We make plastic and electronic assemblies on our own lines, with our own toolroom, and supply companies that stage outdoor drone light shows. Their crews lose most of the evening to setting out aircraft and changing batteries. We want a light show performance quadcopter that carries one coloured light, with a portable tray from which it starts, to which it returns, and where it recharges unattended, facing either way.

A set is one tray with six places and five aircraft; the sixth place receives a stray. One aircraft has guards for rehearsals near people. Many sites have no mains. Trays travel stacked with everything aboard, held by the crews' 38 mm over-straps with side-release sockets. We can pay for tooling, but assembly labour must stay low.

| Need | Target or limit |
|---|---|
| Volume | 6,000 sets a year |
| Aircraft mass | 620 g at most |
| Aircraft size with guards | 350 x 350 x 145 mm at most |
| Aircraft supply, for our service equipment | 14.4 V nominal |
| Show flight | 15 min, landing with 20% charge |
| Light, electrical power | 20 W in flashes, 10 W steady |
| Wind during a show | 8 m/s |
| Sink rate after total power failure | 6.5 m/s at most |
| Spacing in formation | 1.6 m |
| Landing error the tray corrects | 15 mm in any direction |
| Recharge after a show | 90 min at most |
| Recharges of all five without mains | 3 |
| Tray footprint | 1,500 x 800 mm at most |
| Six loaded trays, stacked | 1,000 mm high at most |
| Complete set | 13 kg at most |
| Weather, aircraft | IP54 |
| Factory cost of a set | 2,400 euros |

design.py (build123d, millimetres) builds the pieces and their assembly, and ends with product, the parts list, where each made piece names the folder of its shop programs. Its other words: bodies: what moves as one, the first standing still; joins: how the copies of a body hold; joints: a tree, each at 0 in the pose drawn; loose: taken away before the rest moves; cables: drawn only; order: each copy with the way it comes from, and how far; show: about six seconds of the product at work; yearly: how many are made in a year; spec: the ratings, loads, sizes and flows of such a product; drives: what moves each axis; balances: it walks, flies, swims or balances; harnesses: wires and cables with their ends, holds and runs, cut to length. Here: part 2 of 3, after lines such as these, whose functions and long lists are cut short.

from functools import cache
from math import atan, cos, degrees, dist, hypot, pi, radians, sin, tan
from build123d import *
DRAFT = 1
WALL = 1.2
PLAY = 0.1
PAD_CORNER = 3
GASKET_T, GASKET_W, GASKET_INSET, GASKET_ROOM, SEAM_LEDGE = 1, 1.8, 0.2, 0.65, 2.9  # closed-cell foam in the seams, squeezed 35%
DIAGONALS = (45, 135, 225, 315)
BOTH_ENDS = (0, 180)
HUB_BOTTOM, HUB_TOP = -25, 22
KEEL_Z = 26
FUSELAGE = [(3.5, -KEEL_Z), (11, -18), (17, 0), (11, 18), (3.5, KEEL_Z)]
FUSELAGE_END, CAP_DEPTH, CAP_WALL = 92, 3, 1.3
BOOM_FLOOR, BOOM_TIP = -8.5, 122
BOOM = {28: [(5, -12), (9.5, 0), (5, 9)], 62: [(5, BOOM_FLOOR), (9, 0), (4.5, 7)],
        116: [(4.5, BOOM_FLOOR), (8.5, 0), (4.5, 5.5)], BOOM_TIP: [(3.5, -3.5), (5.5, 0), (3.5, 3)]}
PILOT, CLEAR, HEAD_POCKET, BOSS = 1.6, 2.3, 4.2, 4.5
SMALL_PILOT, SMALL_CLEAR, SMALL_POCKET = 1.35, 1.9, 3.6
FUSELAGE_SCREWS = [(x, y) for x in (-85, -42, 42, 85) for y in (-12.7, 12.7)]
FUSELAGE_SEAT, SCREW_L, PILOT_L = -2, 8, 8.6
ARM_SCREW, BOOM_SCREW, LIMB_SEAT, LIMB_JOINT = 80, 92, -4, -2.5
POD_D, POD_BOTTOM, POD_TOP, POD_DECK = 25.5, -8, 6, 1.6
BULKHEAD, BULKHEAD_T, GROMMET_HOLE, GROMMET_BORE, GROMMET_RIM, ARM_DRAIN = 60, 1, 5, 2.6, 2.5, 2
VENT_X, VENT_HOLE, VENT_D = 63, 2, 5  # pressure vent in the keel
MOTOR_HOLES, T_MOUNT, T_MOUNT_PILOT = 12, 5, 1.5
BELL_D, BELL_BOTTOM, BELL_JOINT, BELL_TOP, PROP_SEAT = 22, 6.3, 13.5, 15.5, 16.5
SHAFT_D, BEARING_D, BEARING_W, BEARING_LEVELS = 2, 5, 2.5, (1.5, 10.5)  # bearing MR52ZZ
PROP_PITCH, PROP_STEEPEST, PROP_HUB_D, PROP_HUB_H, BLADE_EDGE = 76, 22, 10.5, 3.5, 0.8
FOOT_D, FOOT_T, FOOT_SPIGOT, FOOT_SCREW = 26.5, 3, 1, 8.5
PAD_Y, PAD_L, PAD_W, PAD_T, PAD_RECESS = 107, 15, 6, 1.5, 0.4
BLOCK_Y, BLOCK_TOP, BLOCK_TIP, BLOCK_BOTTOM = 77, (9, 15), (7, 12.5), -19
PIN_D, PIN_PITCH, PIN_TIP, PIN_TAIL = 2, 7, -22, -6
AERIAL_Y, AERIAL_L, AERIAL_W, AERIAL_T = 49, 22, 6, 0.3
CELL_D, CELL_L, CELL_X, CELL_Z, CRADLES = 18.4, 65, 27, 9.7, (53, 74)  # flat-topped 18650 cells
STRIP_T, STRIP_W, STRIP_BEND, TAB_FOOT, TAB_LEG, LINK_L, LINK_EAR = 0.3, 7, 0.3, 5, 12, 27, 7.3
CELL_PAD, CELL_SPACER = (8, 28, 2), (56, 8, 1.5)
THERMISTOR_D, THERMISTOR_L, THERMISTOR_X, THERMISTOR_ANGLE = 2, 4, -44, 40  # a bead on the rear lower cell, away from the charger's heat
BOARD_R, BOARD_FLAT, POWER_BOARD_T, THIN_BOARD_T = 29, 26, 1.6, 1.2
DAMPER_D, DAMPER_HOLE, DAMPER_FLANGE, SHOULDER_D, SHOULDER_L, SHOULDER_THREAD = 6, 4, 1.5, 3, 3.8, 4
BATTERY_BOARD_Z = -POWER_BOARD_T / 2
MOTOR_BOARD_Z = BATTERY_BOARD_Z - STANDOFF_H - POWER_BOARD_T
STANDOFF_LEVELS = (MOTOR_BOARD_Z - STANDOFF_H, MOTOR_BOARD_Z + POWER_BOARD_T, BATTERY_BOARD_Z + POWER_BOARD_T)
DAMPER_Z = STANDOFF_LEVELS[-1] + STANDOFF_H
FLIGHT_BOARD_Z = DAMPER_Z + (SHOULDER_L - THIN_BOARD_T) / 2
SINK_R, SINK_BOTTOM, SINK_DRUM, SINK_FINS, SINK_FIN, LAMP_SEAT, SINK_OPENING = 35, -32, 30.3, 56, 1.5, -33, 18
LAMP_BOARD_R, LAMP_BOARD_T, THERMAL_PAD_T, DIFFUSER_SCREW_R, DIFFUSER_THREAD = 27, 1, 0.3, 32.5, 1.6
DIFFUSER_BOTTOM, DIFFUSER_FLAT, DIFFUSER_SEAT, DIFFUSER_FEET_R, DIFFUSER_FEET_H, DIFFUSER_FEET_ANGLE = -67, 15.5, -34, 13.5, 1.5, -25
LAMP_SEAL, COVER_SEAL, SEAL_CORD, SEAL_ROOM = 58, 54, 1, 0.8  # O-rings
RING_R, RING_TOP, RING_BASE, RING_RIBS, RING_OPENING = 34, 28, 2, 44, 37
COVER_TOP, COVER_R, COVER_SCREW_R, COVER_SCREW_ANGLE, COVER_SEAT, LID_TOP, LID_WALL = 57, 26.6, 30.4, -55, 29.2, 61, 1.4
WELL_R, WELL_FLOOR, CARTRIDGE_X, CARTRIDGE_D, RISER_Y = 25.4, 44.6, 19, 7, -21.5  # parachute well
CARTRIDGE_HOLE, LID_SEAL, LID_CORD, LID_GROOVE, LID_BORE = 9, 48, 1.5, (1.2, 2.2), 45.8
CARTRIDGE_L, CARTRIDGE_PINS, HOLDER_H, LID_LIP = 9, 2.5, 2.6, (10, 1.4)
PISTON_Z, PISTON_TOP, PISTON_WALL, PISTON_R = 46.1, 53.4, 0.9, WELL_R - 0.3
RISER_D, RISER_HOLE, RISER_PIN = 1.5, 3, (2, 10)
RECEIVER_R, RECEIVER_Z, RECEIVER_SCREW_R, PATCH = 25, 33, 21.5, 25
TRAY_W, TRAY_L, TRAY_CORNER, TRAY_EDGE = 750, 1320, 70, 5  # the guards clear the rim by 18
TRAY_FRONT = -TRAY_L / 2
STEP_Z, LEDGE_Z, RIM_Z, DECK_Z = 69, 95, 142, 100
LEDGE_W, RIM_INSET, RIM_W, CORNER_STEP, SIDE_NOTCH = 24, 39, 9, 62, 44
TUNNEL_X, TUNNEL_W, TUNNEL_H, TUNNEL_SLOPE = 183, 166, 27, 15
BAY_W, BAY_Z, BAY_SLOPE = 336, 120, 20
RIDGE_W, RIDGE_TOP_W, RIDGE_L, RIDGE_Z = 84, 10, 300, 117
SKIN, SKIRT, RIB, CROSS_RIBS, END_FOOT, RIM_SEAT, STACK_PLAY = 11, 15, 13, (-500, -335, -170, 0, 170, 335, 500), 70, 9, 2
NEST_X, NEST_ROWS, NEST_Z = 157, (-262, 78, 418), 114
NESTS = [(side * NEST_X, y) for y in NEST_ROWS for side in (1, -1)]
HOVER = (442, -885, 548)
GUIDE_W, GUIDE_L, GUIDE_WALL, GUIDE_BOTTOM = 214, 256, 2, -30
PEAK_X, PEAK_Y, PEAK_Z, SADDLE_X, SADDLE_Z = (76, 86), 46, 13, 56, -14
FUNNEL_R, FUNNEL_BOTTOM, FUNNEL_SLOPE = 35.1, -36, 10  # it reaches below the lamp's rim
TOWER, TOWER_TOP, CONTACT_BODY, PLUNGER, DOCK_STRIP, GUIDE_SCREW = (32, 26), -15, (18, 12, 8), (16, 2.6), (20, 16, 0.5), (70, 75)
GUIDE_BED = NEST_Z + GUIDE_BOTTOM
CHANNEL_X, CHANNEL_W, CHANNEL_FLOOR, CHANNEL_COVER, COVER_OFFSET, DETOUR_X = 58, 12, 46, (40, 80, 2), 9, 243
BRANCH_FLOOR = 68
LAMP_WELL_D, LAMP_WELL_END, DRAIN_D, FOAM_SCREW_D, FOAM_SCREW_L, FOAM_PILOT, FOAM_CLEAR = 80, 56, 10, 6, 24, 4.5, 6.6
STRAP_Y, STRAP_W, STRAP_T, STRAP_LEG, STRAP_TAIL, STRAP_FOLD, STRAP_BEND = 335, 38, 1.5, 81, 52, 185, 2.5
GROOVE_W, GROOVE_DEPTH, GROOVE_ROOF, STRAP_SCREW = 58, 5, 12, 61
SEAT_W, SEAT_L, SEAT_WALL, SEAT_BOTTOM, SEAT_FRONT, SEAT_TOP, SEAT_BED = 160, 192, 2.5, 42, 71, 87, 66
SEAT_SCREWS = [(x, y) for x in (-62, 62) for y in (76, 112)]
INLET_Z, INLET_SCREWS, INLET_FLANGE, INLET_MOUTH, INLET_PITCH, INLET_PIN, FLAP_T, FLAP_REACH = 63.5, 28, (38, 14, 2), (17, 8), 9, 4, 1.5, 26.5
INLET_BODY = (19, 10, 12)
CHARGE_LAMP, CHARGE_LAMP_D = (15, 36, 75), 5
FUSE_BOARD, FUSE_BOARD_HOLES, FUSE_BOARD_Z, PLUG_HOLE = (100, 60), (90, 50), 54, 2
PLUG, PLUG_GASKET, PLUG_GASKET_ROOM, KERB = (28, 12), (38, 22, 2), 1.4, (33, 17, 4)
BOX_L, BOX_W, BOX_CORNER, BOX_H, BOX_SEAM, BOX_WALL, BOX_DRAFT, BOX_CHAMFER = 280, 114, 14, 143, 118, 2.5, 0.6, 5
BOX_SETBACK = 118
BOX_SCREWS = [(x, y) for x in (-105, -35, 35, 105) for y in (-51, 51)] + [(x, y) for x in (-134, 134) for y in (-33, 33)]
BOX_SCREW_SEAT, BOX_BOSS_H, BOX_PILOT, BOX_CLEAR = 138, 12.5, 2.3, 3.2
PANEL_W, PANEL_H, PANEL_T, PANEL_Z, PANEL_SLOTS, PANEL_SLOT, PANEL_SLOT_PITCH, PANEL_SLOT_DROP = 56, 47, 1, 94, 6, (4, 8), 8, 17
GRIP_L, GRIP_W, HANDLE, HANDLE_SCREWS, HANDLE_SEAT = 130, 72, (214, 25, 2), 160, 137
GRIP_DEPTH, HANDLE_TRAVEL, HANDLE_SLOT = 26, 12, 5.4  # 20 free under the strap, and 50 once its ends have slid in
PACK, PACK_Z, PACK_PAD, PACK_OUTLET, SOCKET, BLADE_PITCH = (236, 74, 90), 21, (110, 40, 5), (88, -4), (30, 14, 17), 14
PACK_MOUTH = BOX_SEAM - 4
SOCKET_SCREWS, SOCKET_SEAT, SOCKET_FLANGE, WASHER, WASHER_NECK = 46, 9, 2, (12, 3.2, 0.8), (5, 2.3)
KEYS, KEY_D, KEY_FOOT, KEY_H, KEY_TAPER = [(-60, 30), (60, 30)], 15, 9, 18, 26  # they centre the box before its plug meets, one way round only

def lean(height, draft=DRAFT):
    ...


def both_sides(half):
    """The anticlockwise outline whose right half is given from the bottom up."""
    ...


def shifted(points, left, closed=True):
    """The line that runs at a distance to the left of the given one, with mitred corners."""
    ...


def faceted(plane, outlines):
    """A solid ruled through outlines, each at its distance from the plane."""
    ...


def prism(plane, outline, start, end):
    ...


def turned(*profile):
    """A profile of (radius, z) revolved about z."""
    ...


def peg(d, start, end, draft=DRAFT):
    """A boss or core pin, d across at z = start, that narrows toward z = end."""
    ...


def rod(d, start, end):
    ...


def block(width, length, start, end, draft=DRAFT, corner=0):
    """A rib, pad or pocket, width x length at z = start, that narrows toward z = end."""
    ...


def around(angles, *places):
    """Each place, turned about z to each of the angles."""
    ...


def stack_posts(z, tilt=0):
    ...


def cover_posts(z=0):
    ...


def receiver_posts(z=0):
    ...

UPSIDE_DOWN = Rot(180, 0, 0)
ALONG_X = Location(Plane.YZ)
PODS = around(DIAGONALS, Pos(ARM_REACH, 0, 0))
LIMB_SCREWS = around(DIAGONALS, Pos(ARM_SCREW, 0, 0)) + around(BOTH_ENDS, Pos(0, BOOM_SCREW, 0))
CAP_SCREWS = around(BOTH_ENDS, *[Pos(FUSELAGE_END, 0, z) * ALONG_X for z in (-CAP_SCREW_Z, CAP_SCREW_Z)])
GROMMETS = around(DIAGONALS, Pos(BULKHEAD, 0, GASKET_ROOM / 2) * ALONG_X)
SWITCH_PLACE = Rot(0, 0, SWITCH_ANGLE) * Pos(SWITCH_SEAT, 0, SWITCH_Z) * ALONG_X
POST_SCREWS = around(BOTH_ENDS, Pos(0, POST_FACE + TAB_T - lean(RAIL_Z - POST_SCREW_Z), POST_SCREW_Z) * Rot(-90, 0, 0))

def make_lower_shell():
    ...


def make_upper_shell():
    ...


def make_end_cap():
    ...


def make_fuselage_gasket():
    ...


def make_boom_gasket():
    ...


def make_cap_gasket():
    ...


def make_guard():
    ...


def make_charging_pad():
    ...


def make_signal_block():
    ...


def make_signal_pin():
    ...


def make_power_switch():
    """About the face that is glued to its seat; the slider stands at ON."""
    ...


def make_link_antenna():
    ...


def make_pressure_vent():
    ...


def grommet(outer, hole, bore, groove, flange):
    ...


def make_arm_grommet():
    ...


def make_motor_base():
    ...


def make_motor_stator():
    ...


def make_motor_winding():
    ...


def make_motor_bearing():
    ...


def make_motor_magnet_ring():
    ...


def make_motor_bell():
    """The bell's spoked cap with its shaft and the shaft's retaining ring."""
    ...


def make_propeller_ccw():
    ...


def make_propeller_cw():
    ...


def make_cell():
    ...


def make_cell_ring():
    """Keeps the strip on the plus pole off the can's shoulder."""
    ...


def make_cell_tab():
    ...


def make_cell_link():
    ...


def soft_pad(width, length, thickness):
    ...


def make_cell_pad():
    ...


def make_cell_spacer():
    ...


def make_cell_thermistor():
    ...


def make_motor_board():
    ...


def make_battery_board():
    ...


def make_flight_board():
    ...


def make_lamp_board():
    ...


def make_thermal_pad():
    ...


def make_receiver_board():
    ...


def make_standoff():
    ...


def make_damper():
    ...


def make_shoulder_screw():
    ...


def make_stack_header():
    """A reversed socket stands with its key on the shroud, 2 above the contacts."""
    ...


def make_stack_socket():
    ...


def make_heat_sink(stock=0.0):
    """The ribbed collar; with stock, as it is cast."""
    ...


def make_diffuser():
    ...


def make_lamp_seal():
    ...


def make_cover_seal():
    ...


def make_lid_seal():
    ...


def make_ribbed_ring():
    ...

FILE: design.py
def make_antenna_cover():
    seal = COVER_SEAL / 2
    with BuildPart() as cover:
        add(turned((0, RING_TOP), (RING_R - 1, RING_TOP), (RING_R - 1.2, RING_TOP + 1.2), (COVER_R + 2.1, RING_TOP + 5.5), (COVER_R, COVER_TOP), (0, COVER_TOP)))
        add(peg(2 * seal + 0.1, RING_TOP, WELL_FLOOR - WALL, 3), mode=Mode.SUBTRACT)
        add(rod(COVER_SEAL + 2.6, RING_TOP, RING_TOP + SEAL_ROOM), mode=Mode.SUBTRACT)
        add(turned((0, WELL_FLOOR), (WELL_R - 0.2, WELL_FLOOR), (WELL_R, COVER_TOP - 3), (WELL_R, COVER_TOP - 0.6), (WELL_R + 0.2, COVER_TOP), (0, COVER_TOP)), mode=Mode.SUBTRACT)
        with Locations((CARTRIDGE_X, 0)):
            Hole(CARTRIDGE_HOLE / 2)
        with Locations((0, RISER_Y)):
            Hole(RISER_HOLE / 2)
        with Locations(*cover_posts()):
            add(peg(SMALL_POCKET, COVER_SEAT, COVER_TOP, -DRAFT), mode=Mode.SUBTRACT)
            Hole(SMALL_CLEAR / 2)
    return cover.part


def make_parachute_lid():
    """Its O-ring seals the well and holds the lid with about 30 N, which the piston overcomes at 0.15 bar"""
    groove, ledge, skirt, bore = WELL_R - LID_GROOVE[0], COVER_TOP - LID_GROOVE[1], WELL_R - 0.25, LID_BORE / 2
    with BuildPart() as lid:
        add(turned((0, LID_TOP), (COVER_R - 3.6, LID_TOP), (COVER_R - 0.1, COVER_TOP + 0.8), (COVER_R, COVER_TOP), (groove, COVER_TOP), (groove, ledge), (skirt, ledge),
                   (skirt - 0.3, ledge - WALL), (bore, ledge - WALL), (bore - 0.1, COVER_TOP + 1.8), (bore - 1, LID_TOP - LID_WALL), (0, LID_TOP - LID_WALL)))
        with Locations((0, COVER_R + LID_LIP[1] - 2)):
            add(block(LID_LIP[0], 4, COVER_TOP, COVER_TOP + LID_WALL, corner=1.5))  # thumb lip
    return lid.part


def piston_cup(inset):
    return peg(2 * (PISTON_R - inset), PISTON_TOP, PISTON_Z + inset, 1.2)


def make_parachute_piston():
    """The canopy is packed in this cup. The gas enters under it; it pushes the lid off and throws the canopy out"""
    with BuildPart() as piston:
        add(piston_cup(0))
        chamfer(piston.edges().sort_by(Axis.Z)[0], 0.4)
        add(piston_cup(PISTON_WALL), mode=Mode.SUBTRACT)
        with PolarLocations(WELL_R - 4, 4, DIAGONALS[0]):
            add(block(PISTON_WALL, 5, PISTON_Z, WELL_FLOOR))
        add(peg(2.4, PISTON_Z, WELL_FLOOR))
        with Locations((0, RISER_Y)):
            Hole(RISER_D / 2 + PLAY)
    return piston.part


def make_parachute():
    floor, top, wide, narrow = PISTON_Z + PISTON_WALL, LID_TOP - LID_WALL, PISTON_R - PISTON_WALL - 0.2, LID_BORE / 2 - 0.5
    return turned((0, floor), (wide, floor), (wide, PISTON_TOP - 2), (narrow, PISTON_TOP), (narrow, top - 2), (narrow - 2, top), (0, top))


def make_riser_grommet():
    return grommet(RISER_HOLE + GROMMET_RIM, RISER_HOLE, RISER_D, WALL, 1)


def make_riser_pin():
    with BuildPart() as pin:
        Cylinder(RISER_PIN[0] / 2, RISER_PIN[1])
        chamfer(pin.edges().filter_by(GeomType.CIRCLE), 0.3)
    return pin.part


def make_cartridge_grommet():
    return grommet(CARTRIDGE_HOLE + GROMMET_RIM, CARTRIDGE_HOLE, CARTRIDGE_D - 0.4, WALL, 1)


def cartridge_pins():
    with BuildPart() as pins:
        with GridLocations(0, CARTRIDGE_PINS, 1, 2):
            add(rod(0.8, 0.4, HOLDER_H))
    return pins.part


def make_cartridge_holder():
    with BuildPart() as holder:
        add(block(CARTRIDGE_D - 1, CARTRIDGE_D, 0, HOLDER_H, 0, 1))
        add(cartridge_pins(), mode=Mode.SUBTRACT)
    return holder.part


def make_gas_cartridge():
    with BuildPart() as cartridge:
        add(rod(CARTRIDGE_D, HOLDER_H, HOLDER_H + CARTRIDGE_L))
        chamfer(cartridge.edges().filter_by(GeomType.CIRCLE), 0.5)
        add(cartridge_pins())
    return cartridge.part


def make_patch_antenna():
    with BuildPart() as patch:
        add(block(PATCH, PATCH, 0, 4, 0, 3))
        add(block(PATCH - 7, PATCH - 7, 4, 8, 0, 2))
    return patch.part


# ---- Screws.
def pan_screw(d, length, head_d, head_h, point):
    tip = d * (0.1 if point > d / 2 else 0.38)
    with BuildPart() as screw:
        add(turned((0, -length), (tip, -length), (d / 2, point - length), (d / 2, 0), (head_d / 2, 0), (head_d / 2, head_h / 2), (head_d / 3, head_h), (0, head_h)))
        with Locations(*around((0, 90), Pos(0, 0, head_h))):
            Box(d, d / 4, head_h, mode=Mode.SUBTRACT)
    return screw.part


def tapping_screw(d, length):
    return pan_screw(d, length, 1.9 * d, 0.83 * d, 0.8 * d)


def m2_screw(length):
    return pan_screw(2, length, 4, 1.6, 0.24)


# ---- Charging tray.
STRAP_SPAN, STRAP_TURN = TRAY_W - 2 * (GROOVE_DEPTH + lean(GROOVE_ROOF) + STRAP_BEND), 90 + DRAFT
STRAP_PLACES = [Pos(0, y, GROOVE_ROOF - STRAP_T) for y in (-STRAP_Y, STRAP_Y)]
STRAP_END = Pos(STRAP_SPAN / 2, 0, STRAP_T + STRAP_BEND) * Rot(0, -DRAFT, 0) * Pos(STRAP_BEND, 0, STRAP_LEG) * ALONG_X
STRAP_ENDS = [place * end for place in STRAP_PLACES for end in around(BOTH_ENDS, STRAP_END)]
STRAP_SCREWS = [place * Pos(0, -STRAP_SCREW, STRAP_T) for place in STRAP_ENDS]
STRAP_PILOTS = [Pos((place * Pos(0, 0, -FOAM_SCREW_L / 2)).position) * Rot(0, 90 if place.position.X > 0 else -90, 0) for place in STRAP_SCREWS]
NEST_PLACES = [Pos(x, y, NEST_Z) for x, y in NESTS]
SEAT_PLACE = Pos(0, TRAY_FRONT, 0)
BOX_PLACE = SEAT_PLACE * Pos(0, BOX_SETBACK, SEAT_BED)
CHANNEL_COVERS = [Pos(0, y - (NEST_ROWS[1] - NEST_ROWS[0]) / 2, DECK_Z - CHANNEL_COVER[2]) * place
                  for y in NEST_ROWS for place in around(BOTH_ENDS, Pos(CHANNEL_X + COVER_OFFSET, 0, 0))]
DECK_SCREWS = ([Pos(side * (NEST_X + end * GUIDE_SCREW[0]), y + end * GUIDE_SCREW[1], GUIDE_BED + GUIDE_WALL) for y in NEST_ROWS for side in (1, -1) for end in (1, -1)]
               + [SEAT_PLACE * Pos(x, y, SEAT_BOTTOM + SEAT_WALL) for x, y in SEAT_SCREWS]
               + [place * Pos(COVER_OFFSET, 0, CHANNEL_COVER[2]) for place in CHANNEL_COVERS])
CONTACT_ROWS = [y + end * PAD_Y for y in NEST_ROWS for end in (-1, 1)]
CHANNEL_DRAINS = [(side * CHANNEL_X, y - PAD_Y - 30) for y in NEST_ROWS for side in (1, -1)]
INLET_PLACE = Pos(0, 1 + lean(INLET_Z - SEAT_BOTTOM), INLET_Z) * Rot(90 - DRAFT, 0, 0)
PANELS = around(BOTH_ENDS, Pos(BOX_L / 2 - lean(PANEL_Z, BOX_DRAFT), 0, PANEL_Z) * Rot(0, -BOX_DRAFT, 0) * ALONG_X)
BOX_VENTS = around(BOTH_ENDS, Pos(BOX_L / 2, 0, PANEL_Z - PANEL_SLOT_DROP) * ALONG_X)


def tray_tier(*levels):
    """A solid through the tray's outline at each (z, inset)."""
    with BuildPart() as tier:
        for z, inset in levels:
            with BuildSketch(Plane.XY.offset(z)):
                RectangleRounded(TRAY_W - 2 * inset, TRAY_L - 2 * inset, TRAY_CORNER - inset / 3)
        loft(ruled=True)
    return tier.part


def tunnel(grow=0.0):
    """One of the two reliefs that run under the tray."""
    with BuildPart() as relief:
        with BuildSketch(Plane.XZ) as end:
            Polygon(*both_sides([(TUNNEL_W / 2 + grow, -1), (TUNNEL_W / 2 - TUNNEL_SLOPE + grow, TUNNEL_H + grow)]), align=None)
            fillet(end.vertices().group_by(Axis.Y)[-1], 8)
        extrude(amount=TRAY_L, both=True)
    return relief.part


def strap_grooves(length=TRAY_W, grow=0.0):
    """The grooves in which the straps cross under the tray."""
    with BuildPart() as grooves:
        with GridLocations(0, 2 * STRAP_Y, 1, 2):
            add(block(length, STRAP_W + 4 + 2 * grow, 0, GROOVE_ROOF + grow))
    return grooves.part


def strap_pilot(beyond=0):
    return peg(FOAM_PILOT - 0.3, -FOAM_SCREW_L / 2 - 1, FOAM_SCREW_L / 2 + beyond, -0.6)


def deck_hollows(skin=0.0):
    """The beds and wells of the nests, the pockets of seat and box, and the wire channels; with a skin, the foam round them"""
    *near, last = CONTACT_ROWS
    channels = [((CHANNEL_X, TRAY_FRONT + SEAT_L), (CHANNEL_X, near[-1]), CHANNEL_FLOOR), *[((CHANNEL_X + 2, y), (NEST_X, y), BRANCH_FLOOR) for y in near[:-1]],
                ((CHANNEL_X + 2, near[-1]), (DETOUR_X, near[-1]), BRANCH_FLOOR), ((DETOUR_X, near[-1]), (DETOUR_X, last), BRANCH_FLOOR),
                ((NEST_X + 2, last), (DETOUR_X, last), BRANCH_FLOOR)]
    with BuildPart() as hollows:
        with Locations(*NESTS):
            add(block(GUIDE_W + 1 + 2 * skin, GUIDE_L + 1 + 2 * skin, GUIDE_BED - skin, DECK_Z, -2, 12 + skin))
            add(peg(LAMP_WELL_D + 2 * skin, GUIDE_BED, LAMP_WELL_END, 15))
        with Locations((0, TRAY_FRONT)):
            add(block(SEAT_W + 1 + 2 * skin, 2 * (SEAT_L + 2 + skin), SEAT_BOTTOM - skin, RIM_Z, -DRAFT))
        with Locations(BOX_PLACE):
            add(block(BOX_L + 2 + 2 * skin, BOX_W + 2 + 2 * skin, -skin, RIM_Z, -DRAFT, 4 + skin))
        for (x0, y0), (x1, y1), floor in channels:
            with Locations(*[(side * (x0 + x1) / 2, (y0 + y1) / 2) for side in (1, -1)]):
                add(block(x1 - x0 + CHANNEL_W + 2 * skin, y1 - y0 + CHANNEL_W + 2 * skin, floor - skin, DECK_Z, -DRAFT))
    return hollows.part


def tray_underside(skin):
    """The room under a skin that follows the tray's top"""
    skirt = skin + SKIRT - SKIN
    with BuildPart() as room:
        add(tray_tier((-1, skirt), (LEDGE_Z - skin, skirt + lean(LEDGE_Z))))
        add(tray_tier((STEP_Z, RIM_INSET + skin), (DECK_Z - skin, RIM_INSET + skin + 1)))
        with GridLocations(TRAY_W, TRAY_L, 2, 2):
            add(block(2 * CORNER_STEP + skin, 2 * CORNER_STEP + skin, STEP_Z - skin, DECK_Z, -40), mode=Mode.SUBTRACT)
        with GridLocations(TRAY_W, 0, 2, 1):
            add(block(2 * LEDGE_W + 2 * skin, SIDE_NOTCH + skin, STEP_Z - skin, DECK_Z, -40), mode=Mode.SUBTRACT)
        with GridLocations(TRAY_W, 2 * STRAP_Y, 2, 2):
            add(block(2 * (RIM_INSET + skin), GROOVE_W + 2 * skin, -2, DECK_Z, -DRAFT), mode=Mode.SUBTRACT)
        add(deck_hollows(skin), mode=Mode.SUBTRACT)
        with Locations(*DECK_SCREWS):
            add(peg(FOAM_SCREW_D + 1.5 * skin, 0, -FOAM_SCREW_L - 1 - skin / 2, 3), mode=Mode.SUBTRACT)
    return room.part


def tray_ribs():
    """Ribs across the tray and along the outer side of each tunnel, and a foot between the tunnels at each end"""
    with BuildPart() as ribs:
        with Locations(*[(0, y) for y in CROSS_RIBS]):
            add(block(TRAY_W, RIB, -2, DECK_Z, -DRAFT))
        add(block(2 * TUNNEL_X, TRAY_L, -2, TUNNEL_H, 0), mode=Mode.SUBTRACT)
        with GridLocations(2 * TUNNEL_X + TUNNEL_W + RIB - 4, 0, 2, 1):
            add(block(RIB, TRAY_L, -2, DECK_Z, -DRAFT))
        with GridLocations(0, TRAY_L, 1, 2):
            add(block(2 * (TUNNEL_X + TUNNEL_SLOPE) - TUNNEL_W, 2 * END_FOOT, -2, DECK_Z, -DRAFT))
    return ribs.part


def stacking_room(grow=0.0):
    """What the rim and the power box of the tray below take"""
    inset, side = RIM_INSET - STACK_PLAY - grow, 2 * (STACK_PLAY + grow)
    with BuildPart() as room:
        add(tray_tier((-1, inset - 2), (RIM_SEAT + grow, inset)))
        with Locations((0, -TRAY_FRONT - BOX_SETBACK)):
            add(block(BOX_L + side, BOX_W + side, SEAT_BED + BOX_H - RIM_Z + RIM_SEAT + STACK_PLAY + grow, -1, -2, 8))
    return room.part


@cache
def make_tray():
    with BuildPart() as coring:
        add(tray_underside(SKIN))
        add(tray_ribs(), mode=Mode.SUBTRACT)
    with BuildPart() as tray:
        add(tray_tier((0, 0), (LEDGE_Z, lean(LEDGE_Z))))
        fillet(tray.edges().group_by(Axis.Z)[0], TRAY_EDGE)
        fillet(tray.edges().group_by(Axis.Z)[-1], 3)
        with GridLocations(TRAY_W, TRAY_L, 2, 2):  # the ledge steps down at the corners and amidships
            add(block(2 * CORNER_STEP, 2 * CORNER_STEP, STEP_Z, RIM_Z, -40), mode=Mode.SUBTRACT)
        with GridLocations(TRAY_W, 0, 2, 1):
            add(block(2 * CORNER_STEP, SIDE_NOTCH, STEP_Z, RIM_Z, -40), mode=Mode.SUBTRACT)
        add(tray_tier((STEP_Z, LEDGE_W), (RIM_Z, RIM_INSET)))
        add(tray_tier((DECK_Z, RIM_INSET + RIM_W + 1), (RIM_Z, RIM_INSET + RIM_W)), mode=Mode.SUBTRACT)
        fillet(tray.edges().group_by(Axis.Z)[-1], 3)
        with GridLocations(2 * TUNNEL_X, 0, 2, 1):
            add(tunnel(), mode=Mode.SUBTRACT)
        with GridLocations(TRAY_W, 2 * STRAP_Y, 2, 2):
            add(block(2 * GROOVE_DEPTH, GROOVE_W, 0, RIM_Z, -DRAFT), mode=Mode.SUBTRACT)
        add(strap_grooves(), mode=Mode.SUBTRACT)
        with Locations(*[(0, y) for y in NEST_ROWS]):  # ridges between the nests
            add(faceted(Plane.XY, {z: both_sides([(width / 2, -length / 2), (width / 2, length / 2)])
                                   for z, width, length in ((DECK_Z, RIDGE_W, RIDGE_L), (RIDGE_Z, RIDGE_TOP_W, RIDGE_L - 10))}))
        with Locations((0, TRAY_FRONT)):  # bay for the power box and its seat
            add(block(BAY_W, 2 * CORNER_STEP, BAY_Z, RIM_Z + 1, -40), mode=Mode.SUBTRACT)
            add(block(SEAT_W, 2 * CORNER_STEP, LEDGE_Z, BAY_Z + 1, -BAY_SLOPE), mode=Mode.SUBTRACT)
        add(coring.part, mode=Mode.SUBTRACT)
        add(stacking_room(), mode=Mode.SUBTRACT)
        add(deck_hollows(), mode=Mode.SUBTRACT)
        with Locations((0, TRAY_FRONT + BOX_SETBACK)):
            add(block(BOX_L, BOX_W, DECK_Z - 11, DECK_Z, -40), mode=Mode.SUBTRACT)  # leads the box in
        with Locations(*CHANNEL_DRAINS):
            add(peg(DRAIN_D, CHANNEL_FLOOR, 0), mode=Mode.SUBTRACT)
        with Locations(*CHANNEL_COVERS):
            add(block(CHANNEL_COVER[0] + 1, CHANNEL_COVER[1] + 12, 0, 5, -DRAFT), mode=Mode.SUBTRACT)
        with Locations(*DECK_SCREWS):
            add(peg(FOAM_PILOT + 0.3, 0, -FOAM_SCREW_L - 1, 0.6), mode=Mode.SUBTRACT)
        with Locations(*STRAP_PILOTS):
            add(strap_pilot(), mode=Mode.SUBTRACT)
    return tray.part


STRIP_Z = PIN_TIP - DOCK_STRIP[2]


def funnel(grow, top):
    return peg(2 * (FUNNEL_R + grow), FUNNEL_BOTTOM, top, -FUNNEL_SLOPE)


def guide_relief(inset):
    """What rises from a nest guide's plate: four peaks, whose inner slopes match the keel, and the contact towers."""
    (y0, z0), (y1, z1) = FUSELAGE[:2]
    slope, base = (y1 - y0) / (z1 - z0), GUIDE_BOTTOM - 3
    across = [(y0 + (base - z0) * slope, base), (PEAK_Y + 5, base), (PEAK_Y, PEAK_Z), (y0 + (PEAK_Z - z0) * slope, PEAK_Z)]
    along = both_sides([(PEAK_X[1] + 14, base), (PEAK_X[1], PEAK_Z + 0.5), (PEAK_X[0], PEAK_Z + 0.5), (SADDLE_X, SADDLE_Z)])
    with BuildPart() as ridge:
        add(prism(Plane.YZ, shifted(across, inset), -GUIDE_W, GUIDE_W))
        add(prism(Plane.XZ, shifted(along, inset), -GUIDE_L, GUIDE_L), mode=Mode.INTERSECT)
        add(funnel(inset, PEAK_Z), mode=Mode.SUBTRACT)
        for y, top in ((PAD_Y, TOWER_TOP), (BLOCK_Y, PIN_TIP)):
            with Locations((0, y)):
                add(block(TOWER[0] - 2 * inset, TOWER[1] - 2 * inset, base, top - inset, 8))
    with BuildPart() as relief:
        with PolarLocations(0, 2):
            add(ridge.part)
    return relief.part


@cache
def make_nest_guide():
    with BuildPart() as guide:
        add(block(GUIDE_W, GUIDE_L, GUIDE_BOTTOM, GUIDE_BOTTOM + GUIDE_WALL, 2, 12))
        add(guide_relief(0))
        add(guide_relief(GUIDE_WALL), mode=Mode.SUBTRACT)
        split(bisect_by=Plane.XY.offset(GUIDE_BOTTOM))
        add(funnel(GUIDE_WALL - 0.3, GUIDE_BOTTOM))
        add(funnel(0, PEAK_Z), mode=Mode.SUBTRACT)
        with GridLocations(0, 2 * PAD_Y, 1, 2):
            add(block(CONTACT_BODY[0] + 2 * PLAY, CONTACT_BODY[1] + 2 * PLAY, GUIDE_BOTTOM, 0, 0), mode=Mode.SUBTRACT)
        with GridLocations(0, 2 * BLOCK_Y, 1, 2):
            add(block(DOCK_STRIP[0] + 2 * PLAY, DOCK_STRIP[1] + 2 * PLAY, STRIP_Z, PIN_TIP, 0, PAD_T), mode=Mode.SUBTRACT)
        with GridLocations(2 * GUIDE_SCREW[0], 2 * GUIDE_SCREW[1], 2, 2):  # one diagonal is screwed down in the left nests, the other in the right
            Hole(FOAM_CLEAR / 2)
    return guide.part


def make_dock_strip():
    return block(*DOCK_STRIP[:2], 0, DOCK_STRIP[2], 0, PAD_T)


def make_spring_contact():
    """Two blade plungers in one block, wider than the aircraft's play, at their working height under a charging pad"""
    width, length, depth = CONTACT_BODY
    with BuildPart() as contact:
        add(block(width, length, TOWER_TOP - depth, TOWER_TOP, 0))
        add(block(width + 3, length + 3, TOWER_TOP, TOWER_TOP + 1.5, 0, 1))
        side, catch = length / 2, TOWER_TOP - GUIDE_WALL - 0.15
        with PolarLocations(0, 2):  # snap arms
            add(prism(Plane.YZ, [(side - 1.4, TOWER_TOP - depth + 1), (side, TOWER_TOP - depth + 1), (side, catch + 0.5), (side - 1.4, catch + 0.5)], -2.5, 2.5), mode=Mode.SUBTRACT)
            add(prism(Plane.YZ, [(side - 0.6, TOWER_TOP - depth + 1), (side, TOWER_TOP - depth + 1), (side + 0.6, catch), (side, catch)], -2, 2))
        with GridLocations(0, 5, 1, 2):
            add(block(*PLUNGER, TOWER_TOP, BOOM_FLOOR + PAD_RECESS - PAD_T, 0, 1))
    return contact.part


def make_channel_cover():
    with BuildPart() as cover:
        add(soft_pad(*CHANNEL_COVER))
        with Locations((COVER_OFFSET, 0)):
            Hole(FOAM_CLEAR / 2)
    return cover.part


def make_foam_screw():
    return pan_screw(FOAM_SCREW_D, FOAM_SCREW_L, 2 * FOAM_SCREW_D, 2, 4)


def make_strap():
    """Webbing that passes under the tray; each end is folded round a buckle's bar and sewn down."""
    corner = Axis((STRAP_SPAN / 2, 0, STRAP_T + STRAP_BEND), (0, -1, 0))
    bar = Axis((STRAP_END * Pos(0, 0, STRAP_T + STRAP_BEND)).position, (0, 1, 0))
    with BuildSketch(Plane.YZ.offset(STRAP_SPAN / 2)) as section:
        Rectangle(STRAP_W, STRAP_T, align=(Align.CENTER, Align.MIN))
    with BuildPart() as strap:
        end = section.sketch.face()
        extrude(end, -STRAP_SPAN / 2)
        for axis, angle, length in ((corner, STRAP_TURN, STRAP_LEG), (bar, STRAP_FOLD, STRAP_TAIL)):
            revolve(end, axis, angle)
            end = end.rotate(axis, angle)
            extrude(end, length)
            end = end.translate(end.normal_at() * length)
        with Locations(STRAP_END * Pos(0, -STRAP_SCREW, 0)):
            Cylinder(FOAM_CLEAR / 2, 3 * STRAP_T, mode=Mode.SUBTRACT)
        mirror(about=Plane.YZ)
    return strap.part


def make_buckle():
    """The plug of a 38 mm side-release buckle, about its strap bar."""
    side = STRAP_W / 2 + 3
    with BuildPart() as plug:
        with BuildSketch():
            with Locations((0, 7)):
                RectangleRounded(2 * side, 20, 3)
            Rectangle(STRAP_W + 1, 13, mode=Mode.SUBTRACT)
        extrude(amount=3.8, both=True)
        Cylinder(STRAP_BEND, STRAP_W + 2, rotation=(0, 90, 0))
        with BuildSketch():
            Polygon((side - 8, 16), (side - 4, 16), (side - 4, 25), (side, 25), (side - 2, 34), (side - 9, 42), (side - 11, 41), (side - 8, 32), align=None)
            mirror(about=Plane.YZ)
            with Locations((0, 26)):
                Rectangle(5, 22)
        extrude(amount=2.5, both=True)
    return plug.part


def box_key(grow):
    """A cone on a straight foot, standing on z = 0."""
    foot, top = KEY_D / 2 + grow, KEY_H + grow
    neck = foot - lean(KEY_FOOT)
    return turned((0, min(grow, 0)), (foot, min(grow, 0)), (neck, KEY_FOOT), (neck - lean(top - KEY_FOOT, KEY_TAPER), top), (0, top))


def seat_body(inset):
    """The seat from the tray's front face back: a ramp, the bed of the box, and a back rest."""
    front, back, base = BOX_SETBACK - BOX_W / 2 - 0.6, BOX_SETBACK + BOX_W / 2 + 0.6, SEAT_BOTTOM - 10
    side = [(0, base), (SEAT_L + 2, base), (SEAT_L + 2, SEAT_TOP), (back + 1, SEAT_TOP), (back, SEAT_BED), (front, SEAT_BED), (front - 1, SEAT_TOP), (0, SEAT_FRONT)]
    with BuildPart() as body:
        with Locations((0, 1 + SEAT_L / 2)):
            add(block(SEAT_W - 2 * inset, SEAT_L - 2 * inset, SEAT_BOTTOM, SEAT_TOP + 1))
        add(prism(Plane.YZ, shifted(side, inset), -SEAT_W, SEAT_W), mode=Mode.INTERSECT)
        with Locations(*[(x, BOX_SETBACK + y, SEAT_BED) for x, y in KEYS]):
            add(box_key(-inset))
        with Locations(*SEAT_SCREWS):
            add(peg(13 + 2 * inset, SEAT_BOTTOM + SEAT_WALL - inset, SEAT_BED + 1, -DRAFT), mode=Mode.SUBTRACT)
    return body.part


def seat_wire_ways(grow=0.0):
    with BuildPart() as ways:
        with Locations(*[(side * CHANNEL_X, SEAT_L) for side in (1, -1)]):
            add(block(CHANNEL_W + 2 * grow, 12, SEAT_BOTTOM, SEAT_BOTTOM + 14 + grow, 3))
    return ways.part


def inlet_holes(beyond=0):
    """The opening for the charge inlet in the seat's front, and the pilots of its screws."""
    with BuildPart() as holes:
        with Locations(Pos(0, 0, INLET_Z - 0.05) * Rot(90, 0, 0)):
            add(block(INLET_BODY[0] + 0.4, INLET_BODY[1] + 0.4, -4.5, beyond, -0.6, 2))
            with GridLocations(INLET_SCREWS, 0, 2, 1):
                add(peg(BOX_PILOT - PLAY, -12, beyond, -0.6))
    return holes.part


@cache
def make_box_seat():
    with BuildPart() as seat:
        add(seat_body(0))
        add(seat_body(SEAT_WALL), mode=Mode.SUBTRACT)
        add(seat_wire_ways(), mode=Mode.SUBTRACT)
        with Locations(*SEAT_SCREWS):
            Hole(FOAM_CLEAR / 2)
        with Locations(*[(x, 8) for x in (-INLET_SCREWS / 2, INLET_SCREWS / 2)]):
            add(block(6, 11.6, SEAT_FRONT + 2, INLET_Z - 3.2))
        with Locations(CHARGE_LAMP):
            add(peg(CHARGE_LAMP_D + 3, 0, 10, -DRAFT))
        add(seat_body(0), mode=Mode.INTERSECT)
        add(inlet_holes(), mode=Mode.SUBTRACT)
        with Locations(CHARGE_LAMP):
            add(peg(CHARGE_LAMP_D + PLAY, 0, 10, -0.6), mode=Mode.SUBTRACT)
        with Locations((0, BOX_SETBACK)):
            add(block(*KERB[:2], SEAT_BED, SEAT_BED + KERB[2], corner=3))  # keeps the rain on the bed from the plug
            add(block(PLUG[0] + 0.5, PLUG[1] + 0.5, SEAT_BED + KERB[2], SEAT_BOTTOM, -DRAFT, 1), mode=Mode.SUBTRACT)
            with GridLocations(*FUSE_BOARD_HOLES, 2, 2):
                add(peg(6.2, SEAT_BED - 1, FUSE_BOARD_Z + POWER_BOARD_T))
                add(peg(BOX_PILOT + PLAY, FUSE_BOARD_Z, SEAT_BED - 1.4, 0.6), mode=Mode.SUBTRACT)
    return seat.part


FLAP = both_sides([(19, -7), (19, 7), (13, 7), (13, 19.5), (17, 19.5), (17, 33), (8, 33), (8, 36)])


def make_inlet_flap():
    """Its foot is the inlet's gasket. It stands open; folded down, its bung is pushed into the inlet's mouth."""
    with BuildPart() as flap:
        with BuildSketch() as outline:
            Polygon(*FLAP, align=None)
            fillet(outline.vertices(), 1)
            RectangleRounded(*INLET_BODY[:2], 2, mode=Mode.SUBTRACT)
            with GridLocations(INLET_SCREWS, 0, 2, 1):
                Circle(BOX_CLEAR / 2, mode=Mode.SUBTRACT)
        extrude(amount=FLAP_T)
        with Locations((0, FLAP_REACH, FLAP_T)):
            add(block(INLET_MOUTH[0] + 0.4, INLET_MOUTH[1] + 0.4, 0, 5, 3, 3.5))
            with GridLocations(INLET_PITCH, 0, 2, 1):
                add(peg(INLET_PIN + 0.4, 5, 0), mode=Mode.SUBTRACT)
    return flap.part


def make_charge_inlet():
    face = FLAP_T + INLET_FLANGE[2]
    with BuildPart() as inlet:
        add(block(*INLET_FLANGE[:2], FLAP_T, face, 0, 2))
        add(block(*INLET_BODY[:2], face - INLET_BODY[2], face, 0, 2))
        with BuildSketch(Plane.XY.offset(face)) as mouth:
            Rectangle(*INLET_MOUTH)
            fillet(mouth.vertices().group_by(Axis.X)[-1], 3.3)  # one round end: the plug goes in one way only
        extrude(amount=-8, mode=Mode.SUBTRACT)
        with GridLocations(INLET_PITCH, 0, 2, 1):
            add(make_inlet_pin(), mode=Mode.SUBTRACT)
        with GridLocations(INLET_SCREWS, 0, 2, 1):
            Hole(BOX_CLEAR / 2)
    return inlet.part


def make_inlet_pin():
    with BuildPart() as pin:
        add(rod(INLET_PIN, -INLET_BODY[2], FLAP_T + 1))
        chamfer(pin.edges().sort_by(Axis.Z)[-1], 0.6)
        add(rod(INLET_PIN + 1.5, -7.2, -5.8))  # its collar is moulded in
    return pin.part


def make_charge_lamp():
    with BuildPart() as lamp:
        add(rod(CHARGE_LAMP_D, 0, 8))
        fillet(lamp.edges().sort_by(Axis.Z)[-1], 2)
        add(rod(CHARGE_LAMP_D + 1.5, -2, 0))
    return lamp.part


def make_fuse_board():
    with BuildPart() as board:
        with BuildSketch():
            RectangleRounded(*FUSE_BOARD, 3)
            with GridLocations(*FUSE_BOARD_HOLES, 2, 2):
                Circle(BOX_CLEAR / 2, mode=Mode.SUBTRACT)
            with GridLocations(BLADE_PITCH, 0, 2, 1):
                Circle(PLUG_HOLE / 2, mode=Mode.SUBTRACT)
        extrude(amount=POWER_BOARD_T)
    return board.part


def make_power_plug():
    flange = -SEAT_WALL - PLUG_GASKET_ROOM
    with BuildPart() as plug:
        add(block(*PLUG, FUSE_BOARD_Z + POWER_BOARD_T - SEAT_BED, KERB[2], 0, 1))
        add(block(*PLUG_GASKET[:2], flange - 2, flange, 0, PAD_CORNER))
        with GridLocations(BLADE_PITCH, 0, 2, 1):
            add(block(1.5, 6, -1, KERB[2] + 8, 0))
            add(rod(PLUG_HOLE - 0.3, FUSE_BOARD_Z - SEAT_BED - 1, -1))
    return plug.part


def make_plug_gasket():
    with BuildPart() as foam:
        add(soft_pad(*PLUG_GASKET))
        add(block(*PLUG, 0, PLUG_GASKET[2], 0, 1), mode=Mode.SUBTRACT)
    return foam.part

# ---- Power box.
def box_tier(*levels):
    """A solid through the box's eight-sided outline at each (z, inset)."""
    x, y = BOX_L / 2, BOX_W / 2
    outline = both_sides([(x - BOX_CORNER, -y), (x, BOX_CORNER - y), (x, y - BOX_CORNER), (x - BOX_CORNER, y)])
    return faceted(Plane.XY, {z: shifted(outline, inset + lean(z, BOX_DRAFT)) for z, inset in levels})


def box_vent(beyond=0):
    return block(PANEL_W - 6, PANEL_SLOT[1], -6, beyond, -DRAFT)


def make_box_sleeve():
    with BuildPart() as sleeve:
        add(box_tier((BOX_WALL, 0), (BOX_SEAM - 0.5, 0), (BOX_SEAM, 0.5)))
        add(box_tier((0, BOX_WALL), (BOX_H, BOX_WALL)), mode=Mode.SUBTRACT)
        with Locations(*BOX_SCREWS):
            add(peg(6.6, BOX_SEAM, BOX_SEAM - BOX_BOSS_H))
            add(peg(BOX_PILOT + PLAY, BOX_SEAM - BOX_BOSS_H, BOX_SEAM, 0.6), mode=Mode.SUBTRACT)
        for size, places in (((2, BOX_W - 2 * BOX_WALL), GridLocations(140, 0, 2, 1)), ((BOX_L - 2 * BOX_WALL, 2), Locations((0, 0)))):
            with places:  # ribs that steady the top of the pack
                add(block(*size, BOX_SEAM, BOX_SEAM - 22, 0.6))
        add(block(PACK[0] + 1, PACK[1] + 1, PACK_MOUTH, BOX_SEAM - 23, -DRAFT), mode=Mode.SUBTRACT)
        add(block(PACK[0] + 1, PACK[1] + 1, PACK_MOUTH, BOX_SEAM, -30), mode=Mode.SUBTRACT)
        with Locations(*BOX_VENTS):
            add(box_vent(), mode=Mode.SUBTRACT)
    return sleeve.part


def key_cups(grow=0.0):
    with BuildPart() as cups:
        with Locations(*KEYS):
            add(box_key(0.3 + grow))
    return cups.part


def make_box_floor():
    length, width, _ = PACK
    with BuildPart() as floor:
        add(box_tier((0, 0), (BOX_WALL, 0)))
        add(box_tier((BOX_WALL, BOX_WALL + 0.25), (BOX_WALL + 3, BOX_WALL + 0.6)))
        add(box_tier((BOX_WALL, BOX_WALL + 2), (BOX_WALL + 3, BOX_WALL + 1.8)), mode=Mode.SUBTRACT)
        with GridLocations(64, 0, 4, 1):  # ribs that cradle the pack
            add(block(2.2, width + 16, BOX_WALL, PACK_Z + 12, 0.6))
        with GridLocations(length, 0, 2, 1):
            add(block(24, 2.2, BOX_WALL, PACK_Z + 12, 0.6))
        add(block(length + 0.4, width + 0.4, PACK_Z, BOX_H, -3), mode=Mode.SUBTRACT)
        add(block(KERB[0] + 6, KERB[1] + 6, BOX_WALL, SOCKET_SEAT, corner=5))
        add(block(KERB[0] + 2, KERB[1] + 2, 0, SOCKET_SEAT, -DRAFT, 3), mode=Mode.SUBTRACT)
        with GridLocations(SOCKET_SCREWS, 0, 2, 1):
            add(peg(BOSS + 0.5, BOX_WALL, SOCKET_SEAT))
            add(peg(PILOT + PLAY, SOCKET_SEAT + SOCKET_FLANGE, SOCKET_SEAT + SOCKET_FLANGE - PILOT_L, 0.6), mode=Mode.SUBTRACT)
        add(key_cups(2))
        add(key_cups(), mode=Mode.SUBTRACT)
        with GridLocations(length, 60, 2, 2):
            Hole(1.5)  # drains
    return floor.part


def grip_recess(grow, top=BOX_H):
    return block(GRIP_L + 2 * grow, GRIP_W + 2 * grow, BOX_H - GRIP_DEPTH - grow, top, -5, 6 + grow)


def lid_body(inset):
    with BuildPart() as body:
        add(box_tier((BOX_SEAM, inset), (BOX_H - BOX_CHAMFER - 0.4 * inset, inset), (BOX_H - inset, BOX_CHAMFER + 0.4 * inset)))
        add(grip_recess(inset), mode=Mode.SUBTRACT)
        add(block(HANDLE[0] + 2 + 2 * inset, HANDLE[1] + 2 + 2 * inset, HANDLE_SEAT - inset, BOX_H, -5, 3 + inset), mode=Mode.SUBTRACT)
    return body.part


@cache
def make_box_lid():
    with BuildPart() as lid:
        add(lid_body(0))
        add(lid_body(BOX_WALL), mode=Mode.SUBTRACT)
        with Locations(*BOX_SCREWS):
            add(peg(8.4, BOX_SCREW_SEAT, BOX_SEAM, 2.5))
            add(rod(8.4, BOX_SCREW_SEAT, BOX_H - 2))
        add(lid_body(0), mode=Mode.INTERSECT)
        add(grip_recess(BOX_WALL, BOX_SEAM))
        add(grip_recess(0, BOX_SEAM), mode=Mode.SUBTRACT)
        with Locations(*BOX_SCREWS):
            add(peg(6, BOX_SCREW_SEAT, BOX_H, -DRAFT), mode=Mode.SUBTRACT)
            add(peg(BOX_CLEAR, BOX_SCREW_SEAT, BOX_SEAM, -0.6), mode=Mode.SUBTRACT)
        with GridLocations(HANDLE_SCREWS, 0, 2, 1):
            add(peg(6.2, HANDLE_SEAT - 1, HANDLE_SEAT - 12.5))
            add(peg(BOX_PILOT + PLAY, HANDLE_SEAT, HANDLE_SEAT - 11, 0.6), mode=Mode.SUBTRACT)
    return lid.part


def make_box_handle():
    with BuildPart() as handle:
        with BuildSketch():
            RectangleRounded(*HANDLE[:2], PAD_CORNER)
            with GridLocations(HANDLE_SCREWS + HANDLE_TRAVEL, 0, 2, 1):
                SlotCenterToCenter(HANDLE_TRAVEL, HANDLE_SLOT, mode=Mode.SUBTRACT)
        extrude(amount=HANDLE[2])
    return handle.part


def make_handle_washer():
    (rim, bore, thickness), (neck, height) = WASHER, WASHER_NECK
    return turned((bore / 2, 0), (neck / 2, 0), (neck / 2, height), (rim / 2, height), (rim / 2, height + thickness), (bore / 2, height + thickness))


def make_end_panel():
    with BuildPart() as panel:
        with BuildSketch():
            RectangleRounded(PANEL_W, PANEL_H, 2)
            with Locations((0, -PANEL_SLOT_DROP)):
                with GridLocations(PANEL_SLOT_PITCH, 0, PANEL_SLOTS, 1):
                    SlotOverall(PANEL_SLOT[1], PANEL_SLOT[0], rotation=90, mode=Mode.SUBTRACT)
        extrude(amount=PANEL_T)
    return panel.part


def make_box_pack():
    length, width, height = PACK
    with BuildPart() as pack:
        with BuildSketch(Plane.XZ):
            RectangleRounded(length, height, 10, align=(Align.CENTER, Align.MIN))
        extrude(amount=width / 2, both=True)
        with Locations((PACK_OUTLET[0], PACK_OUTLET[1] - 9, height)):
            add(block(19, 18, 0, 11, 0, 1))  # XT60 socket
    return pack.part


def make_pack_pad():
    return soft_pad(*PACK_PAD)


def make_power_socket():
    mouth = KERB[2] + 0.5
    with BuildPart() as socket:
        add(block(*SOCKET[:2], mouth, SOCKET[2], 0))
        add(block(SOCKET_SCREWS + 7, KERB[1] + 6, SOCKET_SEAT, SOCKET_SEAT + SOCKET_FLANGE, 0, 3))
        with GridLocations(SOCKET_SCREWS, 0, 2, 1):
            Hole(CLEAR / 2)
        with GridLocations(BLADE_PITCH, 0, 2, 1):
            add(block(1.5, 7, mouth, mouth + 9, 0), mode=Mode.SUBTRACT)
    return socket.part


# ---- Where the copies stand.
AIRCRAFT = [Pos(HOVER), *NEST_PLACES[2:]]
PROPELLER_ANGLE = 45
PROPELLERS = [pod * Rot(0, 0, PROPELLER_ANGLE) * Pos(0, 0, PROP_SEAT) for pod in PODS]
CELL_END = CELL_X + CELL_L
BOOM_ROOT, BOOM_KNEE = list(BOOM)[:2]
BOOM_RISE = (BOOM_FLOOR - BOOM[BOOM_ROOT][0][1]) / (BOOM_KNEE - BOOM_ROOT)
AERIAL_PLACE = Pos(0, AERIAL_Y, BOOM_FLOOR - BOOM_RISE * (BOOM_KNEE - AERIAL_Y)) * Rot(degrees(atan(BOOM_RISE)), 0, 0) * Pos(0, 0, WALL)
LAMP_BOARD_Z = LAMP_SEAT - THERMAL_PAD_T - LAMP_BOARD_T
RECEIVER_TOP = RECEIVER_Z + THIN_BOARD_T
THERMISTOR_PLACE = Pos(THERMISTOR_X, 0, -CELL_Z) * Rot(THERMISTOR_ANGLE, 0, 0) * Pos(0, 0, (CELL_D + THERMISTOR_D) / 2) * Rot(0, -90, 0)


def cell_place(end, level):
    """The plus poles point outward and inward in turn, so that the four cells are in series."""
    outward = (end == 0) == (level > 0)
    return Rot(0, 0, end) * (Pos(CELL_X, 0, level) * Rot(0, 90, 0) if outward else Pos(CELL_END, 0, level) * Rot(0, -90, 0))


CELLS = [cell_place(end, level) for end in BOTH_ENDS for level in (CELL_Z, -CELL_Z)]
ON_BOARD = {
    "Lower shell": [Pos()],
    "Upper shell": [Pos()],
    "Shell screw": [Pos(x, y, FUSELAGE_SEAT) * UPSIDE_DOWN for x, y in FUSELAGE_SCREWS] + [place * Pos(0, 0, LIMB_SEAT) * UPSIDE_DOWN for place in LIMB_SCREWS],
    "Fuselage gasket": around(BOTH_ENDS, Pos(), Pos(0, 0, GASKET_T) * UPSIDE_DOWN),
    "Boom gasket": around(BOTH_ENDS, Pos()),
    "Cap gasket": around(BOTH_ENDS, Pos(FUSELAGE_END + GASKET_ROOM - GASKET_T, 0, 0) * ALONG_X),
    "End cap": around(BOTH_ENDS, Pos(FUSELAGE_END, 0, 0) * ALONG_X),
    "Cap screw": [place * Pos(0, 0, CAP_WALL) for place in CAP_SCREWS],
    "Charging pad": around(BOTH_ENDS, Pos(0, PAD_Y, BOOM_FLOOR + PAD_RECESS - PAD_T)),
    "Signal block": around(BOTH_ENDS, Pos(0, BLOCK_Y, 0)),
    "Signal pin": around(BOTH_ENDS, *[Pos(0, BLOCK_Y + way * PIN_PITCH / 2, 0) for way in (-1, 1)]),
    "Block screw": around(BOTH_ENDS, Pos(0, BLOCK_Y, BOOM_FLOOR + WALL)),
    "Link antenna": around(BOTH_ENDS, AERIAL_PLACE),
    "Pressure vent": [Pos(VENT_X, 0, WALL - KEEL_Z)],
    "Power switch": [SWITCH_PLACE],
    "Arm grommet": GROMMETS,
    "Motor base": PODS,
    "Motor stator": PODS,
    "Motor winding": PODS,
    "Motor bearing": [pod * Pos(0, 0, z) for pod in PODS for z in BEARING_LEVELS],
    "Motor magnet ring": PODS,
    "Motor bell": [pod * Rot(0, 0, PROPELLER_ANGLE) for pod in PODS],
    "Motor screw": [pod * place for pod in PODS for place in around(DIAGONALS, Pos(MOTOR_HOLES / 2, 0, -POD_DECK) * UPSIDE_DOWN)],
    "Propeller CW": PROPELLERS[::2],
    "Propeller CCW": PROPELLERS[1::2],
    "Propeller screw": [hub * place for hub in PROPELLERS for place in around(BOTH_ENDS, Pos(T_MOUNT / 2, 0, PROP_HUB_H))],
    "Cell": CELLS,
    "Cell ring": CELLS,
    "Cell tab": around(BOTH_ENDS, *[Rot(turn, 0, 0) * Pos(CELL_X, 0, POWER_BOARD_T / 2) for turn in BOTH_ENDS]),
    "Cell link": around(BOTH_ENDS, Pos(CELL_END, 0, 0) * ALONG_X),
    "Cell pad": around(BOTH_ENDS, Pos(CELL_END + STRIP_T, 0, 0) * ALONG_X),
    "Cell spacer": around(BOTH_ENDS, Pos(CELL_X + CELL_L / 2, 0, -CELL_SPACER[2] / 2)),
    "Cell thermistor": [THERMISTOR_PLACE],
    "Standoff": [post for z in STANDOFF_LEVELS for post in stack_posts(z)],
    "Motor board": [Pos(0, 0, MOTOR_BOARD_Z)],
    "Stack header": [Pos(0, 0, STANDOFF_LEVELS[1])],
    "Stack socket": [Pos(0, 0, STANDOFF_LEVELS[1])],
    "Battery board": [Pos(0, 0, BATTERY_BOARD_Z)],
    "Flight board": [Pos(0, 0, FLIGHT_BOARD_Z)],
    "Damper": stack_posts(FLIGHT_BOARD_Z + THIN_BOARD_T / 2),
    "Stack screw": stack_posts(DAMPER_Z + SHOULDER_L),
    "Heat sink": [Pos()],
    "Thermal pad": [Pos(0, 0, LAMP_SEAT - THERMAL_PAD_T)],
    "Lamp board": [Pos(0, 0, LAMP_BOARD_Z)],
    "Lamp screw": stack_posts(LAMP_BOARD_Z, 180),
    "Lamp seal": [Pos(0, 0, z - SEAL_ROOM / 2) for z in (SINK_BOTTOM, HUB_BOTTOM)],
    "Diffuser": [Pos()],
    "Diffuser screw": around(DIAGONALS, Pos(DIFFUSER_SCREW_R, 0, DIFFUSER_SEAT) * UPSIDE_DOWN),
    "Ribbed ring": [Pos()],
    "Cover seal": [Pos(0, 0, z + SEAL_ROOM / 2) for z in (HUB_TOP, RING_TOP)],
    "Receiver board": [Pos(0, 0, RECEIVER_Z)],
    "Receiver screw": receiver_posts(RECEIVER_TOP),
    "Patch antenna": [Pos(0, 0, RECEIVER_TOP)],
    "Gas cartridge": [Pos(CARTRIDGE_X, 0, RECEIVER_TOP)],
    "Cartridge holder": [Pos(CARTRIDGE_X, 0, RECEIVER_TOP)],
    "Antenna cover": [Pos()],
    "Cover screw": cover_posts(COVER_SEAT),
    "Cartridge grommet": [Pos(CARTRIDGE_X, 0, WELL_FLOOR - WALL / 2)],
    "Riser grommet": [Pos(0, RISER_Y, WELL_FLOOR - WALL / 2)],
    "Riser pin": [Pos(0, RISER_Y, HUB_TOP) * ALONG_X],
    "Parachute piston": [Pos()],
    "Parachute": [Pos()],
    "Lid seal": [Pos(0, 0, COVER_TOP - LID_GROOVE[1] + LID_CORD / 2)],
    "Parachute lid": [Pos()],
}
GUARD_SCREWS = [pod * place for pod in PODS for place in around(BOTH_ENDS, Pos(0, FOOT_SCREW, POD_BOTTOM - 1) * UPSIDE_DOWN)]
FUSE_BOARD_PLACE = SEAT_PLACE * Pos(0, BOX_SETBACK, FUSE_BOARD_Z)


def placed(piece, frames, *places):
    return [frame * place * piece for frame in frames for place in places or [Pos()]]


def fleet(piece, name):
    return placed(piece, AIRCRAFT, *ON_BOARD[name])


if __name__ == "__main__":
    assembly = Compound(children=[
        *fleet(make_lower_shell(), "Lower shell"),  # Lower shell
        *fleet(make_upper_shell(), "Upper shell"),  # Upper shell
        *fleet(tapping_screw(2, SCREW_L), "Shell screw"),  # Shell screw
        *fleet(make_fuselage_gasket(), "Fuselage gasket"),  # Fuselage gasket
        *fleet(make_boom_gasket(), "Boom gasket"),  # Boom gasket
        *fleet(make_cap_gasket(), "Cap gasket"),  # Cap gasket
        *fleet(make_end_cap(), "End cap"),  # End cap
        *fleet(tapping_screw(1.7, SCREW_L), "Cap screw"),  # Cap screw
        *placed(make_guard(), AIRCRAFT[:1], *around(BOTH_ENDS, Pos())),  # Guard
        *placed(tapping_screw(2, SCREW_L), AIRCRAFT[:1], *GUARD_SCREWS),  # Guard screw
        *placed(tapping_screw(1.7, SCREW_L), AIRCRAFT[:1], *POST_SCREWS),  # Post screw
        *fleet(make_charging_pad(), "Charging pad"),  # Charging pad
        *fleet(make_signal_block(), "Signal block"),  # Signal block
        *fleet(make_signal_pin(), "Signal pin"),  # Signal pin
        *fleet(tapping_screw(1.7, SCREW_L), "Block screw"),  # Block screw
        *fleet(make_link_antenna(), "Link antenna"),  # Link antenna
        *fleet(make_pressure_vent(), "Pressure vent"),  # Pressure vent
        *fleet(make_power_switch(), "Power switch"),  # Power switch
        *fleet(make_arm_grommet(), "Arm grommet"),  # Arm grommet
        *fleet(make_motor_base(), "Motor base"),  # Motor base
        *fleet(make_motor_stator(), "Motor stator"),  # Motor stator
        *fleet(make_motor_winding(), "Motor winding"),  # Motor winding
        *fleet(make_motor_bearing(), "Motor bearing"),  # Motor bearing
        *fleet(make_motor_magnet_ring(), "Motor magnet ring"),  # Motor magnet ring
        *fleet(make_motor_bell(), "Motor bell"),  # Motor bell
        *fleet(m2_screw(5), "Motor screw"),  # Motor screw
        *fleet(make_propeller_cw(), "Propeller CW"),  # Propeller CW
        *fleet(make_propeller_ccw(), "Propeller CCW"),  # Propeller CCW
        *fleet(m2_screw(6), "Propeller screw"),  # Propeller screw
        *fleet(make_cell(), "Cell"),  # Cell
        *fleet(make_cell_ring(), "Cell ring"),  # Cell ring
        *fleet(make_cell_tab(), "Cell tab"),  # Cell tab
        *fleet(make_cell_link(), "Cell link"),  # Cell link
        *fleet(make_cell_pad(), "Cell pad"),  # Cell pad
        *fleet(make_cell_spacer(), "Cell spacer"),  # Cell spacer
        *fleet(make_cell_thermistor(), "Cell thermistor"),  # Cell thermistor
        *fleet(make_standoff(), "Standoff"),  # Standoff
        *fleet(make_motor_board(), "Motor board"),  # Motor board
        *fleet(make_stack_header(), "Stack header"),  # Stack header
        *fleet(make_stack_socket(), "Stack socket"),  # Stack socket
        *fleet(make_battery_board(), "Battery board"),  # Battery board
        *fleet(make_flight_board(), "Flight board"),  # Flight board
        *fleet(make_damper(), "Damper"),  # Damper
        *fleet(make_shoulder_screw(), "Stack screw"),  # Stack screw
        *fleet(make_heat_sink(), "Heat sink"),  # Heat sink
        *fleet(make_thermal_pad(), "Thermal pad"),  # Thermal pad
        *fleet(make_lamp_board(), "Lamp board"),  # Lamp board
        *fleet(m2_screw(5), "Lamp screw"),  # Lamp screw
        *fleet(make_lamp_seal(), "Lamp seal"),  # Lamp seal
        *fleet(make_diffuser(), "Diffuser"),  # Diffuser
        *fleet(pan_screw(DIFFUSER_THREAD, 6, 3.2, 1.3, 0.2), "Diffuser screw"),  # Diffuser screw
        *fleet(make_ribbed_ring(), "Ribbed ring"),  # Ribbed ring
        *fleet(make_cover_seal(), "Cover seal"),  # Cover seal
        *fleet(make_receiver_board(), "Receiver board"),  # Receiver board
        *fleet(tapping_screw(2, SCREW_L), "Receiver screw"),  # Receiver screw
        *fleet(make_patch_antenna(), "Patch antenna"),  # Patch antenna
        *fleet(make_gas_cartridge(), "Gas cartridge"),  # Gas cartridge
        *fleet(make_cartridge_holder(), "Cartridge holder"),  # Cartridge holder
        *fleet(make_antenna_cover(), "Antenna cover"),  # Antenna cover
        *fleet(tapping_screw(1.7, 12), "Cover screw"),  # Cover screw
        *fleet(make_cartridge_grommet(), "Cartridge grommet"),  # Cartridge grommet
        *fleet(make_riser_grommet(), "Riser grommet"),  # Riser grommet
        *fleet(make_riser_pin(), "Riser pin"),  # Riser pin
        *fleet(make_parachute_piston(), "Parachute piston"),  # Parachute piston
        *fleet(make_lid_seal(), "Lid seal"),  # Lid seal
        *fleet(make_parachute(), "Parachute"),  # Parachute
        *fleet(make_parachute_lid(), "Parachute lid"),  # Parachute lid
        Location() * make_tray(),  # Tray-1
        *placed(make_nest_guide(), NEST_PLACES),  # Nest guide
        *placed(make_spring_contact(), NEST_PLACES, Pos(0, -PAD_Y, 0), Pos(0, PAD_Y, 0)),  # Nest contact
        *placed(make_dock_strip(), NEST_PLACES, *around(BOTH_ENDS, Pos(0, BLOCK_Y, STRIP_Z))),  # Dock strip
        *placed(make_channel_cover(), CHANNEL_COVERS),  # Channel cover
        *placed(make_foam_screw(), DECK_SCREWS + STRAP_SCREWS),  # Anchor screw
        *placed(make_strap(), STRAP_PLACES),  # Strap
        *placed(make_buckle(), STRAP_ENDS, Pos(0, 0, STRAP_T + STRAP_BEND)),  # Buckle
        SEAT_PLACE * make_box_seat(),  # Box seat-1
        SEAT_PLACE * INLET_PLACE * make_inlet_flap(),  # Inlet flap-1
        SEAT_PLACE * INLET_PLACE * make_charge_inlet(),  # Charge inlet-1
        *placed(make_inlet_pin(), [SEAT_PLACE * INLET_PLACE], *around(BOTH_ENDS, Pos(INLET_PITCH / 2, 0, 0))),  # Inlet pin
        *placed(tapping_screw(2.9, 13), [SEAT_PLACE * INLET_PLACE], *around(BOTH_ENDS, Pos(INLET_SCREWS / 2, 0, FLAP_T + INLET_FLANGE[2]))),  # Inlet screw
        SEAT_PLACE * Pos(CHARGE_LAMP) * make_charge_lamp(),  # Charge lamp-1
        FUSE_BOARD_PLACE * make_fuse_board(),  # Fuse board-1
